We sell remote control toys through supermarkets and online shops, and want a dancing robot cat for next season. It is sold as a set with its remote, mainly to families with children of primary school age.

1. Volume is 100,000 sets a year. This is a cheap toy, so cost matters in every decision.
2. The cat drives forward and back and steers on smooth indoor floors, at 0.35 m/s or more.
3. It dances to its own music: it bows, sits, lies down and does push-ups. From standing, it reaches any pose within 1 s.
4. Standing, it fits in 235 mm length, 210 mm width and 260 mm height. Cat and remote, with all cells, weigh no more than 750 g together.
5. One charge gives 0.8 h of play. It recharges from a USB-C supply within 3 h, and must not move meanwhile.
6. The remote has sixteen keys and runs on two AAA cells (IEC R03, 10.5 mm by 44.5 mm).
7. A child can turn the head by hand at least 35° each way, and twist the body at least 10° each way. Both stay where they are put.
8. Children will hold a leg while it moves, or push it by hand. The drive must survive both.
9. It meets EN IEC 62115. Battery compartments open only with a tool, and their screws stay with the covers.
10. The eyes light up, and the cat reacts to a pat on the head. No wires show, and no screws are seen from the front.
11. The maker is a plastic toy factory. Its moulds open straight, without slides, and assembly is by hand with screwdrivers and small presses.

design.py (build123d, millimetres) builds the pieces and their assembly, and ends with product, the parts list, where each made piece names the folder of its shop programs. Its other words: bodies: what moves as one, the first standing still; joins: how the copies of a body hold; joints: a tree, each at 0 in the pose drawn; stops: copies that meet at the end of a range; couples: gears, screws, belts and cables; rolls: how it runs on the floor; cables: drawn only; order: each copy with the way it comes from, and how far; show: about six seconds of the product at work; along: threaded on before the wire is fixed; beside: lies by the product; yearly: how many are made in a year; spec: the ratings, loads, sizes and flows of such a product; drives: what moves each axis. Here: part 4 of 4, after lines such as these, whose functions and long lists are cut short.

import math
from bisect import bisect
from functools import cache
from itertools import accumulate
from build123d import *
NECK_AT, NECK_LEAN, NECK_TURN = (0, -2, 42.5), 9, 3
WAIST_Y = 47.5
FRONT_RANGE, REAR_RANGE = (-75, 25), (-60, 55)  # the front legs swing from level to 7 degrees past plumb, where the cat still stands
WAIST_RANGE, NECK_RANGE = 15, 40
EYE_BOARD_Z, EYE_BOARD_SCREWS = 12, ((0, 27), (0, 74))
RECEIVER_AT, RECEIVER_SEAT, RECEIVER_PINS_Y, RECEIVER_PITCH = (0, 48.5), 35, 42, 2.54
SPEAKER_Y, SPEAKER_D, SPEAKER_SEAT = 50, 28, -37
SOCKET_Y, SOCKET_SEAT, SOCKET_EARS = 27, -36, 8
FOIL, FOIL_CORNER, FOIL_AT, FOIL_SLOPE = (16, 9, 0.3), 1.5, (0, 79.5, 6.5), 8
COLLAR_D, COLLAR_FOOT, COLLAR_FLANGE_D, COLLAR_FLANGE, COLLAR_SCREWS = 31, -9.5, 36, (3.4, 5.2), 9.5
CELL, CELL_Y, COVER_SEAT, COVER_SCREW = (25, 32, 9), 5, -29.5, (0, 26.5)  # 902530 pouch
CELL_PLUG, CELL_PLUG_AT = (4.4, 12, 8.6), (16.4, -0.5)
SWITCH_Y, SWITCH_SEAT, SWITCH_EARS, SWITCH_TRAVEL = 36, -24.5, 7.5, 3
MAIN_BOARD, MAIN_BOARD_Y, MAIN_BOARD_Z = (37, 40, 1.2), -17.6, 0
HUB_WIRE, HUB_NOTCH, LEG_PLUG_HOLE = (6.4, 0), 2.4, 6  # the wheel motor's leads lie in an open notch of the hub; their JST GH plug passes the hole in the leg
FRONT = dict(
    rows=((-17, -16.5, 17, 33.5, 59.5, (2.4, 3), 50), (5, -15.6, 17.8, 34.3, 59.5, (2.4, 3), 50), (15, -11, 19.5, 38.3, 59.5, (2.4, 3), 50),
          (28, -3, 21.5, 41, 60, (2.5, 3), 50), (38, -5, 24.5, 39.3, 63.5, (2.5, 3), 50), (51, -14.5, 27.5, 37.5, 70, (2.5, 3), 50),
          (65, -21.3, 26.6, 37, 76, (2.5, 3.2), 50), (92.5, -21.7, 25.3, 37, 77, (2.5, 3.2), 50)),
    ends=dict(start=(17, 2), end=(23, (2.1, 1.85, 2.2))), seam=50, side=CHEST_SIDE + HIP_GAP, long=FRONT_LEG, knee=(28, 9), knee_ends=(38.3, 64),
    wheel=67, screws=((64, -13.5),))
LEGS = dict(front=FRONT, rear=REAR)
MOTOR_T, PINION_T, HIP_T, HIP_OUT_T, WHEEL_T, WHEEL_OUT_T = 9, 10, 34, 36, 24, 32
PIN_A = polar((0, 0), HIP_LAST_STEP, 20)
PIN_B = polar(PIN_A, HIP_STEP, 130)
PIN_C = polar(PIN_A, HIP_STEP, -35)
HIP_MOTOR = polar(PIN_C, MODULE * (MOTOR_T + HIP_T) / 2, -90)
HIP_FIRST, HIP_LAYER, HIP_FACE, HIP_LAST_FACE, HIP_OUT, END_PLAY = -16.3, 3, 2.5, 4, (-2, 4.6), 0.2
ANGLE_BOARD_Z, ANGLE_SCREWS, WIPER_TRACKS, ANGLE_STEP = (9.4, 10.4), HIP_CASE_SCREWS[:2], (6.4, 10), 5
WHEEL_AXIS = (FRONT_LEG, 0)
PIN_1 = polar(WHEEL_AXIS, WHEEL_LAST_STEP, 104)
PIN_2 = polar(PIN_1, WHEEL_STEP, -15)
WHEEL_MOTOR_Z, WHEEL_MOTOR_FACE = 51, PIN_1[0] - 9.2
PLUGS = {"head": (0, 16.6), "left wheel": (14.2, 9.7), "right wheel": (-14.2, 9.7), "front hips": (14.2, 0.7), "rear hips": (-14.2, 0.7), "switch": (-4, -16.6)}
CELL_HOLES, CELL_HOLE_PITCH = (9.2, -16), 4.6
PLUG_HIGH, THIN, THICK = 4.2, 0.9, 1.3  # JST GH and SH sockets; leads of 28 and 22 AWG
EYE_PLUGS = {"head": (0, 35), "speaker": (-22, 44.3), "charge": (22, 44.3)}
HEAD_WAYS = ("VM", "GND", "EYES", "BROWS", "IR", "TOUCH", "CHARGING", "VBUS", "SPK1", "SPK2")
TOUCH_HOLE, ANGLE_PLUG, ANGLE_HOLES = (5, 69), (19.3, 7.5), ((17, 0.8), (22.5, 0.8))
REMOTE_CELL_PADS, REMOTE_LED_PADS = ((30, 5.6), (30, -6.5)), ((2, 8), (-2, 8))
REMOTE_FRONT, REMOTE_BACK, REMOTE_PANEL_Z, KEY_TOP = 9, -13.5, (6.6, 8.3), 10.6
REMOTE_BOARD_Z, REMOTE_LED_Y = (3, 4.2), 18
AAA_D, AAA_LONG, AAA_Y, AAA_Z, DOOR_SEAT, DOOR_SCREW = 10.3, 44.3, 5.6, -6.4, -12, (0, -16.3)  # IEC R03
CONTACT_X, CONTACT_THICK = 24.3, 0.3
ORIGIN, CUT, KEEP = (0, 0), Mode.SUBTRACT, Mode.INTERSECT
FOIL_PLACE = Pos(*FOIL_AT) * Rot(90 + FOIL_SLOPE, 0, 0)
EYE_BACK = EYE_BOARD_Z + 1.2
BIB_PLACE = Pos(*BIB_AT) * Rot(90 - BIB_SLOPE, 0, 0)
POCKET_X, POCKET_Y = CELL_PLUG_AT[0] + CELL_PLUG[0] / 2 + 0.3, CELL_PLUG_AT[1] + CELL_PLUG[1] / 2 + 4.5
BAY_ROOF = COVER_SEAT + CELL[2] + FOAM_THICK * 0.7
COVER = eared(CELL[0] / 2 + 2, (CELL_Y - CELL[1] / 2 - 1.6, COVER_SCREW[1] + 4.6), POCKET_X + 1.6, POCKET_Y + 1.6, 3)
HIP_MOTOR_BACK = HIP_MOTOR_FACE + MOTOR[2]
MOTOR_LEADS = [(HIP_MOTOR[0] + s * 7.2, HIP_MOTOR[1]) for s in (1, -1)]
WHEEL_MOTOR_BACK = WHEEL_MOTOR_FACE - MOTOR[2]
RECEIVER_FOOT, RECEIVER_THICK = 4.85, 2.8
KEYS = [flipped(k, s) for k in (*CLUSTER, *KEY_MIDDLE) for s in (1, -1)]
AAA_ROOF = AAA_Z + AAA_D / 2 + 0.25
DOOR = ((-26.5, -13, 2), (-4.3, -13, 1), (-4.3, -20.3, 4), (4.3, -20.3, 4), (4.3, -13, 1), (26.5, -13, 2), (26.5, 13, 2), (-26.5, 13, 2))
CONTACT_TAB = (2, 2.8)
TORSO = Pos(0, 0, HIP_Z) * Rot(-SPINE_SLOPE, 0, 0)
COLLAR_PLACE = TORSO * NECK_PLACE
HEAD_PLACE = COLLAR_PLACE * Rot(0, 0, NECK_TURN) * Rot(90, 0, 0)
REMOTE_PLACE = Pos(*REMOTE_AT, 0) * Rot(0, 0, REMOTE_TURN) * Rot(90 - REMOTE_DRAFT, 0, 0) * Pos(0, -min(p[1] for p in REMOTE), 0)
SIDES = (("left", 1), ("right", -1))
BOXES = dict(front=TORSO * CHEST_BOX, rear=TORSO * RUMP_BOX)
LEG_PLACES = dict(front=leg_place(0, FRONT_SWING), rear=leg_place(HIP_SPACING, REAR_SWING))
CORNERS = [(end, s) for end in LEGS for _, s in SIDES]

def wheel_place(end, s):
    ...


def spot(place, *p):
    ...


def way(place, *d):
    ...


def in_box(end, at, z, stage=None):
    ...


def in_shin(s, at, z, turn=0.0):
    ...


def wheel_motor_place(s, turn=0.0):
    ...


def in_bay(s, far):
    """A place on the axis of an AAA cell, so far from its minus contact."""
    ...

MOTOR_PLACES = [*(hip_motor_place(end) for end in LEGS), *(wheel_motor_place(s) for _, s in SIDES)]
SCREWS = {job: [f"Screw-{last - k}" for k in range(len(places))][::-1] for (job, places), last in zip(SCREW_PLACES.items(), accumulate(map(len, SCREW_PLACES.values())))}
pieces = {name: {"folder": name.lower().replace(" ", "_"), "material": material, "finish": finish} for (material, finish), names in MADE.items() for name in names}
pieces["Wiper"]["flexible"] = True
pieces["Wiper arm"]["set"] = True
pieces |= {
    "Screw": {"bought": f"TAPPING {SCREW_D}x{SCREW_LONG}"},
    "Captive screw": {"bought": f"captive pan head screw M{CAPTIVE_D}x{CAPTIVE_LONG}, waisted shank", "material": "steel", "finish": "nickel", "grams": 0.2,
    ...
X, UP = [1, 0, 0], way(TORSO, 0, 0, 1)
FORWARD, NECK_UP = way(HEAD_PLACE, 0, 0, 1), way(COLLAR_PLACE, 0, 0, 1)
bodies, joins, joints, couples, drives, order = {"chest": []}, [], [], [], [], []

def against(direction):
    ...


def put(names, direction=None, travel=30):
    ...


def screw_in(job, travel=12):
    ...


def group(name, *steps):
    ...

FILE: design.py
def hinge(name, on, names, place, axis=X, **more):
    bodies[name] = list(names)
    joints.append({"name": name, "type": "hinge", "on": on, "moves": name, "at": spot(place, 0, 0, 0), "axis": axis, **more})


def motor_group(k):
    joins.append([f"Pinion-{k}", f"Rotor-{k}", "press"])
    return group(f"motor {k}", put([f"Motor-{k}", f"Rotor-{k}"]), put(f"Pinion-{k}", way(MOTOR_PLACES[k - 1], 0, 0, 1), 6))


def hip_gearbox(end, k, on, span):
    """One drive for a pair of legs: pinion, four compound gears, output gear, clutch and cross shaft."""
    box, hip, shaft = BOXES[end], f"{end} hips", f"{end.title()} cross shaft-1"
    back, mouth = way(box, 0, 0, 1), way(box, 0, 0, -1)
    gears, pins = [f"Hip third gear-{k}", f"Hip gear-{2 * k}", f"Hip gear-{2 * k - 1}"], [f"Hip gear pin-{3 * k - n}" for n in range(3)]
    bodies[on] += [f"Hip case-{k}", f"Hip cover-{k}", f"Motor-{k}", f"Angle board-{k}", *pins, *SCREWS[f"{end} hip case"], *SCREWS[f"{end} angle board"]]
    clips = [f"Shaft clip-{2 * k - 1}", f"Shaft clip-{2 * k}"]
    hinge(hip, on, [shaft, *clips, *(f"{n}-{k}" for n in ("Hip output gear", "Clutch dog", "Clutch spring", "Spring seat", "Wiper arm", "Wiper"))], box, range=list(span))
    train = [(hip, [f"Hip output gear-{k}"], ORIGIN), (f"{end} hip gear 4", [f"Hip last gear-{k}"], PIN_A),
             *((f"{end} hip gear {3 - n}", [gears[n]], p) for n, p in enumerate((PIN_B, PIN_A, PIN_C))), (f"{end} hip rotor", [f"Pinion-{k}", f"Rotor-{k}"], HIP_MOTOR)]
    for n, ((slow, wheel, _), (fast, names, at)) in enumerate(zip(train, train[1:])):
        hinge(fast, on, names, in_box(end, at, HIP_FIRST + (4 - n) * HIP_LAYER))
        couples.append({"follows": fast, "drive": slow, "ratio": -(HIP_T if n else HIP_OUT_T) / (MOTOR_T if at == HIP_MOTOR else PINION_T), "between": [names[0], wheel[0]]})
    drives.append({"joint": hip, "by": [f"Motor-{k}", f"Rotor-{k}"], "rated": 0.25, "peak": 0.42, "speed": 90})
    joins.extend([*([pin, f"Hip case-{k}", "press"] for pin in pins), *([f"{n}-{k}", shaft, "press"] for n in ("Clutch dog", "Wiper arm")), [f"Wiper arm-{k}", f"Wiper-{k}", "stake"]])
    motor, wiper, aside = motor_group(k), group(f"{end} wiper", put(f"Wiper-{k}"), put(f"Wiper arm-{k}", back, 8)), way(box, -1, 0, 0)
    clutch = group(f"{end} clutch", put(shaft), put(clips[1], aside, 9), *(put(f"{n}-{k}", mouth, 50) for n in ("Clutch dog", "Hip output gear", "Clutch spring", "Spring seat")), put(clips[0], aside, 9))
    return group(f"{end} hip gearbox", put(f"Hip case-{k}"), put(pins, mouth), put(motor, mouth, 36), put(clutch, mouth, 70), put(f"Hip last gear-{k}", mouth), *(put(g, mouth) for g in gears),
                 put(f"Hip cover-{k}", mouth, 45), screw_in(f"{end} hip case"), put(f"Angle board-{k}", back, 40), screw_in(f"{end} angle board"), put(wiper, back, 40))


def wheel_gearbox(hand, s, k):
    """One drive for a front wheel: pinion, crown gear, two compound gears and the output gear on the wheel's shaft."""
    out, name, case, cover = [s, 0, 0], f"{hand} front wheel", f"{hand.title()} wheel case-1", f"{hand.title()} wheel cover-1"
    pins, gears = [f"Wheel gear pin-{2 * k - n}" for n in range(2)], [f"Wheel gear-{2 * k - n}" for n in range(2)]
    bodies["front hips"] += [case, cover, f"Motor-{k + 2}", *pins, *SCREWS[f"{hand} wheel case"], *SCREWS[f"{hand} case foot"]]
    hinge(name, "front hips", [f"{n}-{k}" for n in ("Wheel shaft", "Front rim", "Front tread", "Front dome")] + SCREWS[f"{hand} wheel"], wheel_place("front", s))
    train = [(name, f"Wheel shaft-{k}", WHEEL_AXIS), (f"{hand} wheel gear 3", gears[0], PIN_1), (f"{hand} wheel gear 2", gears[1], PIN_2), (f"{hand} crown gear", f"Crown gear-{k}", PIN_1)]
    for n, ((slow, wheel, _), (fast, gear, at)) in enumerate(zip(train, train[1:])):
        hinge(fast, "front hips", [gear], in_shin(s, at, 0))
        couples.append({"follows": fast, "drive": slow, "ratio": -(WHEEL_T if n else WHEEL_OUT_T) / PINION_T, "between": [gear, wheel]})
    hinge(f"{hand} wheel rotor", "front hips", [f"Pinion-{k + 2}", f"Rotor-{k + 2}"], wheel_motor_place(s), way(wheel_motor_place(s), 0, 0, 1))
    couples.append({"follows": f"{hand} wheel rotor", "drive": f"{hand} crown gear", "ratio": -s * WHEEL_T / MOTOR_T, "between": [f"Pinion-{k + 2}", f"Crown gear-{k}"]})
    drives.append({"joint": name, "by": [f"Motor-{k + 2}", f"Rotor-{k + 2}"], "rated": 0.025, "peak": 0.045, "speed": 1000})
    joins.extend([pin, case, "press"] for pin in pins)
    motor = motor_group(k + 2)
    return group(f"{hand} wheel gearbox", put(case), put(pins, out), put(f"Crown gear-{k}", out), put(motor, out), put(gears[1], out), put(gears[0], out), put(f"Wheel shaft-{k}", out),
                 put(cover, out), screw_in(f"{hand} wheel case"))


def leg_group(end, hand, s):
    k, n, out = CORNERS.index((end, s)) + 1, 1 if s > 0 else 2, [s, 0, 0]
    inner, outer = (f"{hand.title()} {end} {half} shell-1" for half in ("inner", "outer"))
    rim, band, cap = (f"{end.title()} {piece}-{n}" for piece in ("rim", "tread", "dome"))
    bodies[f"{end} hips"] += [inner, outer, f"Hip hub-{k}", f"Knee cap-{k}", *SCREWS[f"{hand} {end} hub"], *SCREWS[f"{hand} {end} leg"]]
    joins.extend([[f"Knee cap-{k}", outer, "glue"], [f"Hip hub-{k}", f"{end.title()} cross shaft-1", "press"]])
    hip = [put(f"Hip ring-{k}", against(out)), put(f"Hip hub-{k}", against(out)), screw_in(f"{hand} {end} hub")]
    shut = [put(outer, out), screw_in(f"{hand} {end} leg", 20), put(f"Knee cap-{k}", out, 8), put(rim, out), put(band, out)]
    if end == "front":
        gearbox = wheel_gearbox(hand, s, n)
        joins.append([band, rim, "press"])
        # The motor's plug goes through the shell and the ring; then its leads are laid into the hub's notch.
        return group(f"{hand} {end} leg", put(inner), put(gearbox, out), screw_in(f"{hand} case foot"), *hip, *shut, put(cap, out), screw_in(f"{hand} wheel", 28))
    bodies["rear hips"].append(f"Axle pin-{n}")
    bodies["rump"].append(f"Hip ring-{k}")
    joins.extend([[f"Axle pin-{n}", outer, "press"], [cap, rim, "glue"]])
    hinge(f"{hand} rear wheel", "rear hips", [rim, cap, band], wheel_place(end, s))
    return group(f"{hand} {end} leg", put(inner), *hip, *shut, put(f"Axle pin-{n}", out), put(cap, out))


def axle(end, k, on, span):
    gearbox = hip_gearbox(end, k, on, span)
    legs = [put(leg_group(end, hand, s), [s, 0, 0], 15) for hand, s in SIDES]
    return group(f"{end} axle", put(gearbox), *legs)


# Waist and neck have no drive: a hand sets them, and a rubber pad holds each.
hinge("waist", "chest", [], TORSO * Pos(0, WAIST_Y, 0), way(TORSO, 0, 1, 0), range=[-WAIST_RANGE, WAIST_RANGE], holds_by=["Friction pad-1", "Lower rump-1"], lifted=True)
hinge("neck", "chest", [], COLLAR_PLACE, NECK_UP, range=[-NECK_RANGE - NECK_TURN, NECK_RANGE - NECK_TURN], holds_by=["Friction pad-2", "Collar-1"])
joints[0]["moves"], joints[1]["moves"] = "rump", "head"
del bodies["waist"], bodies["neck"]
bodies["rump"] = ["Lower rump-1", "Upper rump-1", "Tail-1", *SCREWS["rump"]]
bodies["head"] = [*(f"{n}-1" for n in ("Face shell", "Rear head shell", "Nose", "Visor", "Eye baffle", "Eye lens", "Brow lens", "Infrared receiver", "Eye board", "Touch pad", "Speaker", "Charge socket")),
                  "Eye lens-2", "Friction pad-2", *(s for job in ("eye board", "socket", "head", "ears") for s in SCREWS[job])]
bodies["switch"] = ["Switch knob-1"]
joints.append({"name": "switch", "type": "slide", "on": "chest", "moves": "switch", "at": spot(TORSO, 0, SWITCH_Y, SWITCH_SEAT), "axis": X, "range": [-SWITCH_TRAVEL, 0], "holds_by": ["Switch-1", "Switch knob-1"]})
joins += [["Nose-1", "Face shell-1", "glue"], ["Touch pad-1", "Face shell-1", "glue"], ["Speaker-1", "Rear head shell-1", "glue"], ["Bib-1", "Upper chest-1", "glue"],
          *([n, "Eye baffle-1", "glue"] for n in ("Eye lens-1", "Eye lens-2", "Infrared receiver-1")), ["Tail-1", "Upper rump-1", "snap"], ["Cell foam-1", "Lower chest-1", "glue"],
          ["Nut-1", "Lower chest-1", "press"], ["Nut-2", "Remote back-1", "press"], ["Cell spring-1", "Cell contact-3", "solder"], ["Cell spring-2", "Cell contact-2", "solder"]]
PILLS = [f"Key pill-{k + 1}" for k in range(len(KEYS))]
joins += [[pill, "Key mat-1", "glue"] for pill in PILLS]  # they are laid in the mould, and bond as the mat cures

BACKWARD, DOWN, KEYS_OUT = against(FORWARD), against(UP), way(REMOTE_PLACE, 0, 0, 1)
# Each pair of legs has its whole range while the other stands; the controller keeps the two pairs from meeting.
front_axle, rear_axle = axle("front", 1, "chest", FRONT_RANGE), axle("rear", 2, "rump", REAR_RANGE)
haunch = group("haunch", put("Upper rump-1"), {"put": ["Tail-1"], "in_place": "threaded"})
hindquarters = group("hindquarters", put("Lower rump-1"), put(rear_axle, UP, 110), put(haunch, UP, 45), screw_in("rump", 40))
eyes = group("eyes", put("Eye baffle-1"), put(["Eye lens-1", "Eye lens-2"], BACKWARD, 45), put("Brow lens-1", BACKWARD, 45), put("Infrared receiver-1", BACKWARD, 40), put("Eye board-1", BACKWARD))
face = group("face", put("Face shell-1"), put("Nose-1", FORWARD, 8), put("Touch pad-1", way(HEAD_PLACE * FOIL_PLACE, 0, 0, 1), 5), put("Visor-1", BACKWARD, 50), put(eyes, BACKWARD, 50), screw_in("eye board"))
nape = group("nape", put("Rear head shell-1"), put("Speaker-1", FORWARD, 45), put("Charge socket-1", FORWARD, 45), screw_in("socket"), put("Friction pad-2", FORWARD))
shoulders = group("shoulders", put("Upper chest-1"), put("Bib-1", way(TORSO * BIB_PLACE, 0, 0, 1), 12), put("Collar-1", NECK_UP, 20), screw_in("collar"))
KEYS_IN = against(KEYS_OUT)
sprung = [group(f"minus contact {k}", put(f"Cell contact-{4 - k}"), put(f"Cell spring-{k}", way(in_bay(s, 0), 0, 0, 1), 5)) for k, s in ((1, 1), (2, -1))]
remote_back = group("remote back", put("Remote back-1"), put("Nut-2", KEYS_OUT, 15), put(["Cell contact-1", "Cell contact-4"], KEYS_IN, 18), *(put(contact, KEYS_IN, 18) for contact in sprung))
keys = group("keys", put("Key mat-1"), put(PILLS, KEYS_IN, 4))
remote = group("remote", put("Remote front-1"), put(keys, KEYS_IN, 15), put("Remote board-1", KEYS_IN, 15), put("Infrared LED-1", KEYS_IN, 10), put(remote_back, KEYS_IN, 20), screw_in("remote", 20),
               put(["AAA cell-1", "AAA cell-2"], KEYS_IN, 15),
               {"put": ["Remote door-1"], "turn": {"at": spot(REMOTE_PLACE, 0, DOOR[-1][1], REMOTE_BACK), "axis": way(REMOTE_PLACE, 1, 0, 0), "angle": 14}, "path": [way(REMOTE_PLACE, 0, -1.9, -0.45), way(REMOTE_PLACE, 0, 0, -12)]},
               put("Captive screw-2", KEYS_IN, 10))
# The cell's plug hangs on the main board, and goes down through its window. The head's lead is plugged into that board first and slides through the collar as the chest shuts;
# the head is plugged to it and shut last, with the slack inside.
order += [put("Lower chest-1"), put("Nut-1", UP), put(["Switch-1", "Switch knob-1"], UP, 40), screw_in("switch"), put("Friction pad-1", UP), put("Main board-1", UP, 45),
          {"put": ["Cell plug-1"], "turn": {"at": spot(TORSO, 0, CELL_PLUG_AT[1] + 4, COVER_SEAT + 5.9), "axis": X, "angle": 90}, "path": [way(TORSO, 0, 0, 40)]},
          put(front_axle, UP, 110), put(hindquarters, UP, 120), put(shoulders, UP, 60), screw_in("chest", 35), put(face, FORWARD, 50), put(nape, BACKWARD, 50), screw_in("head", 55), screw_in("ears", 28),
          put("Cell foam-1", DOWN, 20), put("Cell-1", DOWN, 20),
          {"put": ["Cell cover-1"], "turn": {"at": spot(TORSO, 0, COVER[0][1], COVER_SEAT - 3.3), "axis": X, "angle": -10}, "path": [way(TORSO, 0, 2, -0.35), way(TORSO, 0, 0, -12)]},
          put("Captive screw-1", DOWN, 10), put(remote, [0, 0, 1], 20)]


def lead(d, colour, *stops):
    """A lead through stops of (body, place, point) or (body, place, point, direction)."""
    points = [Vector(*spot(place, *p)) for _, place, p, *_ in stops]
    ways = [Vector(*way(s[1], *s[3])) if len(s) > 3 else (points[k + 1] - points[k]).normalized() + (points[k] - points[k - 1]).normalized() for k, s in enumerate(stops)]
    return {"d": d, "finish": f"{colour} plastic", "through": [[s[0], list(p), [round(v, 3) for v in w.normalized()]] for s, p, w in zip(stops, points, ways)]}


def along(on, place, *points):
    return [(on, place, p[:3], p[3:]) if len(p) > 3 else (on, place, p) for p in points]


BOARD_FACE = MAIN_BOARD_Y - MAIN_BOARD[2]
POLES = ((1, "red"), (-1, "black"))


def to_side_plug(name, off=0.0):
    """Round the main board's edge and into a socket on its face."""
    x, z = PLUGS[name]
    s, y, z = math.copysign(1, x), BOARD_FACE - PLUG_HIGH, MAIN_BOARD_Z + z + off
    return along("chest", TORSO, (x + s * 5.3, MAIN_BOARD_Y, z, 0, -1, 0), (x + s * 4.4, y, z, 0, -1, 0), (x + s * 2.2, y - 2.6, z, -s, 0, 0), (x, y, z, 0, 1, 0))


def head_lead(k, colour):
    """One of ten from the eye board, through a loop in the head and the collar, over the gear case and into the socket at the main board's upper edge."""
    (x, y), top = EYE_PLUGS["head"], MAIN_BOARD_Z + MAIN_BOARD[1] / 2
    return lead(0.7, colour, *along("head", HEAD_PLACE, (x + k, y, EYE_BOARD_Z - PLUG_HIGH, 0, 0, -1), (k, 48, -4), (k, 52, -18), (k, 39, -24), (k, 25, -11)),
                ("head", COLLAR_PLACE, (k, -1.2, 8)), ("chest", COLLAR_PLACE, (0.75 * k, -1.2, COLLAR_FOOT + 1), (0, 0, -1)),
                *along("chest", TORSO, (0.9 * k, -5, 29.7), (k, BOARD_FACE + 2.6, top + 4, 0, -1, -0.15), (k, BOARD_FACE - 1.5, top - 0.4, 0, 0, -1)))


def nape_lead(name, pole, colour, *start):
    """From the back of the head, through a loop, to its socket on the eye board."""
    x, y = EYE_PLUGS[name]
    return lead(THIN, colour, *along("head", HEAD_PLACE, *start, (x + pole / 2, 43, -25), (x + pole / 2, 58, -17), (x + pole / 2, 55, -3), (x + pole / 2, y, EYE_BOARD_Z - PLUG_HIGH, 0, 0, 1)))


def switch_lead(pole):
    """Over the cell's bay, and round the main board's lower edge into its socket."""
    x, edge, over = PLUGS["switch"][0] + pole / 2, MAIN_BOARD_Z - MAIN_BOARD[1] / 2, BAY_ROOF + 2.2
    return lead(THIN, "red", *along("chest", TORSO, (1.5 + pole * 1.5, SWITCH_Y, SWITCH_SEAT + 7, 0, 0, 1), (7.5 + pole, 28, -14), (10.4 + pole / 2, 16, over), (10.4 + pole / 2, -12.6, over),
                                    (7 + pole / 2, -15.5, -19.5), (x + 3, -15.3, edge - 2.6), (x, BOARD_FACE + 0.8, edge - 2.6, 0, -1, 0), (x, BOARD_FACE - 1.5, edge + 0.4, 0, 0, 1)))


def wheel_lead(hand, s, pole, colour):
    """From the motor's tag up the hollow leg and through the hub, with a loop for the swing."""
    y, z, side = PIN_1[1] + pole * 7.2, s * WHEEL_MOTOR_Z, FRONT["side"]
    return lead(THIN, colour, *along("front hips", LEG_PLACES["front"], (WHEEL_MOTOR_BACK - 1.8, y, z, -1, 0, 0), (27, 9 + pole * 6.8, z), (17, 2.6 + pole * 2.2, z - s),
                                     (HUB_WIRE[0], pole / 2, s * (side + 2), 0, 0, -s), (HUB_WIRE[0], pole / 2, s * (side - 10), 0, 0, -s)),
                *along("chest", TORSO, (s * 26.5, -5 + pole / 2, -11), (s * 24, -11.5 + pole / 2, -4), (s * 21.5, -12.2 + pole / 2, 6)), *to_side_plug(f"{hand} wheel", pole * 0.6))


def hip_motor_lead(end, on, k, colour):
    (x, y), (u, v), top = MOTOR_LEADS[k], ANGLE_HOLES[k], HIP_MOTOR_BACK + 1.8
    return lead(THIN, colour, *along(on, BOXES[end], (x, y, top, 0, 0, 1), ((2 * x + u) / 3, (2 * y + v) / 3, top + 3.4), (u, v, top - 3, 0, 0, -1), (u, v, ANGLE_BOARD_Z[1], 0, 0, -1)))


def hip_lead(end, k, colour):
    """One of five from an angle board to the main board; the rear ones pass through the waist."""
    plug, z = (ANGLE_PLUG[0] + 1.25 * k, ANGLE_PLUG[1], ANGLE_BOARD_Z[1] + PLUG_HIGH, 0, 0, 1), THIN * k
    if end == "front":
        route = along("chest", BOXES[end], plug) + along("chest", TORSO, (18.5 + z / 2, 7, 13 + z), (19, -7, 5 + z))
    else:
        route = (along("rump", BOXES[end], plug) + along("rump", TORSO, (-17.5, 63 - z / 2, 7 + z), (-11, 55, z), (-5, 48.5, z - 4.5))
                 + along("chest", TORSO, (-5.5, 42, z - 6.5), (-9, 39, z - 11), (-19, 27, z - 13.5), (-21.8, 10, z - 13), (-20.8, -6, z - 7)))
    return lead(THIN, colour, *route, *to_side_plug(f"{end} hips", 1.25 * k))


def cell_leads(k, colour):
    """One from the cell to the plug in the bay, and one from there through the window to its hole in the main board."""
    (x, y), half, z, up, over = CELL_PLUG_AT, CELL_PLUG[1] / 2, COVER_SEAT + CELL_PLUG[2] / 2 + 2.2 * k, CELL_PLUG_AT[0] + THICK * k, BAY_ROOF + 3.8
    return (lead(THICK, colour, *along("chest", TORSO, (CELL[0] / 2, y - half - 3, z, 1, 0, 0), (x, y - half, z, 0, 1, 0))),
            lead(THICK, colour, *along("chest", TORSO, (x, y + half, z, 0, 1, 0), (up, POCKET_Y - 1.6, BAY_ROOF + 0.5, 0, 0, 1), (up, y + 5, over, 0, -1, 0), (up, -6, over),
                                       (CELL_HOLES[0] + CELL_HOLE_PITCH * k, MAIN_BOARD_Y, MAIN_BOARD_Z + CELL_HOLES[1], 0, -1, 0))))


def receiver_lead(k):
    """One of the receiver's own wires, left long and sleeved."""
    x = RECEIVER_PITCH * k
    return lead(0.6, "black", *along("head", HEAD_PLACE, (x, RECEIVER_AT[1] - RECEIVER_FOOT, RECEIVER_SEAT - RECEIVER_THICK / 2, 0, -1, 0), (x, RECEIVER_PINS_Y - 0.2, RECEIVER_SEAT - 3.5, 0, 0, -1),
                                     (x, RECEIVER_PINS_Y, EYE_BACK, 0, 0, -1)))


def remote_lead(colour, *points):
    return lead(0.6, colour, *along("chest", REMOTE_PLACE, *points))


def remote_cell_lead(pole, colour, pad):
    """It is long enough to be soldered while the two shells lie open side by side; its loop then lies in the grip."""
    x, z = 29.5 + pole, -6 + pole
    return remote_lead(colour, (TAB_X, pole * AAA_Y, TAB_Z, 1, 0, 0), (x - 1, pole * AAA_Y - 4, z + 3), (x - 1, -14, z), (32, -21, z), (35.5, -14, z), (36.5, pad[1] - 3, z + 3),
                       (*pad, REMOTE_BOARD_Z[0] - 0.3, -1, 0, 0))


TAB_X, TAB_Z = CONTACT_X + CONTACT_THICK, AAA_ROOF + CONTACT_TAB[1] - 0.6

# Rails, all on the main board:
#   VBAT  3.7 V, up to 6 A, from the pouch cell through its protection board, the 5 A plug in the bay and the 3 A resettable fuse F1;
#         charged with 0.3 A by U6 from the USB-C socket (5 V), the thermistor on its TEMP pin; a red LED in the left eye is lit until the cell is full
#   VM    VBAT behind the MOSFET Q1. The slide switch, which is the stop, turns Q1 on or cuts every drive. 5 V at the socket holds the controller in reset through Q2,
#         so bridges, amplifier and eyes are off while the cell charges.
#         VM feeds the bridges, the speaker amplifier and the eye board: 0.7 A on average, 3 A with all drives at their rating, 4 A at the most, when it sags to 3 V
#   3V3   from U7, 40 mA: controller, sound memory and angle boards. The eye board makes its own 2.8 V for the infrared receiver and the touch sensor
# Drivers and inputs. Each bridge limits its motor to 0.9 A, which its plug and leads bear; the controller reads the four currents, VM and the bridges' fault line, and stops a stalled motor:
#   left wheel motor    U2 bridge B, J4, two leads up the left front leg and through its hub; current on PB0
#   right wheel motor   U3 bridge A, J5, likewise on the right; current on PA3
#   front hip motor     U2 bridge A, J2, five leads to the front angle board and two leads on; current on PB2, angle on PB1
#   rear hip motor      U3 bridge B, J3, five leads through the waist to the rear angle board and two leads on; current on PA2, angle on PA0
#   eyes, brows, charge LED, infrared receiver, touch pad   J6, ten leads up the neck to the eye board
#   speaker (U5) and charge socket   four of those ten, and two leads each from their sockets on the eye board: two ways for the speaker, three for the charge socket
# Remote: 3 V from two AAA cells in series, through a MOSFET that blocks reversed cells, to its encoder and infrared LED.
HEAD_COLOURS = ("red", "black", "orange", "blue", "white", "green", "yellow", "brown", "grey", "purple")

cables = [
    *(wheel_lead(hand, s, pole, colour) for hand, s in SIDES for pole, colour in POLES),
    *(hip_motor_lead(end, on, k, colour) for end, on in (("front", "chest"), ("rear", "rump")) for k, (_, colour) in enumerate(POLES)),
    *(hip_lead(end, k, colour) for end in LEGS for k, colour in enumerate(("red", "black", "orange", "white", "brown"), -2)),
    *(head_lead(k - (len(HEAD_WAYS) - 1) / 2, colour) for k, colour in enumerate(HEAD_COLOURS)),
    lead(THIN, "yellow", *along("head", HEAD_PLACE * FOIL_PLACE, (TOUCH_HOLE[0], -1, FOIL[2], 0, 0, 1)), *along("head", HEAD_PLACE, (*TOUCH_HOLE, EYE_BOARD_Z, 0, 0, 1))),
    *(nape_lead("speaker", -pole, colour, (-pole * 2 - 5, SPEAKER_Y - 8, SPEAKER_SEAT + 3.2, 0, -0.3, 1), (-pole - 13, 35, -27)) for pole, colour in POLES),
    *(nape_lead("charge", -pole, colour, (-pole * 2, SOCKET_Y, SOCKET_SEAT + 3.5, 0, 0, 1), (12 - pole, 30, -27)) for pole, colour in POLES),
    *(part for k, colour in ((-1, "red"), (0, "black"), (1, "white")) for part in cell_leads(k, colour)),
    *(receiver_lead(k) for k in (-1, 0, 1)),
    *(switch_lead(pole) for pole, _ in POLES),
    *(remote_cell_lead(pole, colour, pad) for (pole, colour), pad in zip(POLES, REMOTE_CELL_PADS)),
    remote_lead("white", (-TAB_X, AAA_Y, TAB_Z, -1, 0, 0), (-TAB_X - 4, 0, TAB_Z), (-TAB_X, -AAA_Y, TAB_Z, 1, 0, 0)),
    *(remote_lead(colour, (pole * 1.25, REMOTE_LED_Y - 4, 0, 0, -1, 0.3), (*pad, REMOTE_BOARD_Z[0] - 0.3, 0, -1, 0.2)) for (pole, colour), pad in zip(POLES, REMOTE_LED_PADS)),
]

product = {
    "name": "Remote control dancing robot cat",
    "yearly": 100000,
    "pieces": pieces,
    "bodies": bodies,
    "joins": joins,
    "joints": joints,
    "couples": couples,
    "drives": drives,
    "stops": [*({"joint": "waist", "at": a, "between": ["Upper rump-1", "Upper chest-1"]} for a in joints[0]["range"]),
              *({"joint": "neck", "at": a, "between": ["Face shell-1", "Collar-1"]} for a in joints[1]["range"]),
              *({"joint": "switch", "at": a, "between": ["Switch knob-1", "Switch-1"]} for a in (-SWITCH_TRAVEL, 0))],
    "rolls": {"along": [0, -1, 0], "wheels": [[f"{'left' if s > 0 else 'right'} {end} wheel", f"{end.title()} tread-{k % 2 + 1}"] for k, (end, s) in enumerate(CORNERS)]},
    "beside": ["Remote front-1", "Remote back-1"],
    "cables": cables,
    "order": order,
    "show": [{"light": True, "seconds": 0.3}, {"move": {"roll": 120}, "seconds": 1}, {"move": {"front hips": -50}, "seconds": 0.9},
             {"move": {"front hips": 0, "rear hips": 50}, "seconds": 0.9}, {"move": {"front hips": -30, "rear hips": 35}, "seconds": 0.7}, {"move": {"front hips": 0, "rear hips": 0}, "seconds": 0.8},
             {"move": {"roll": 0}, "seconds": 1}],
    "spec": {"grams": 670, "volts": 3.7, "run_hours": 0.8},
}
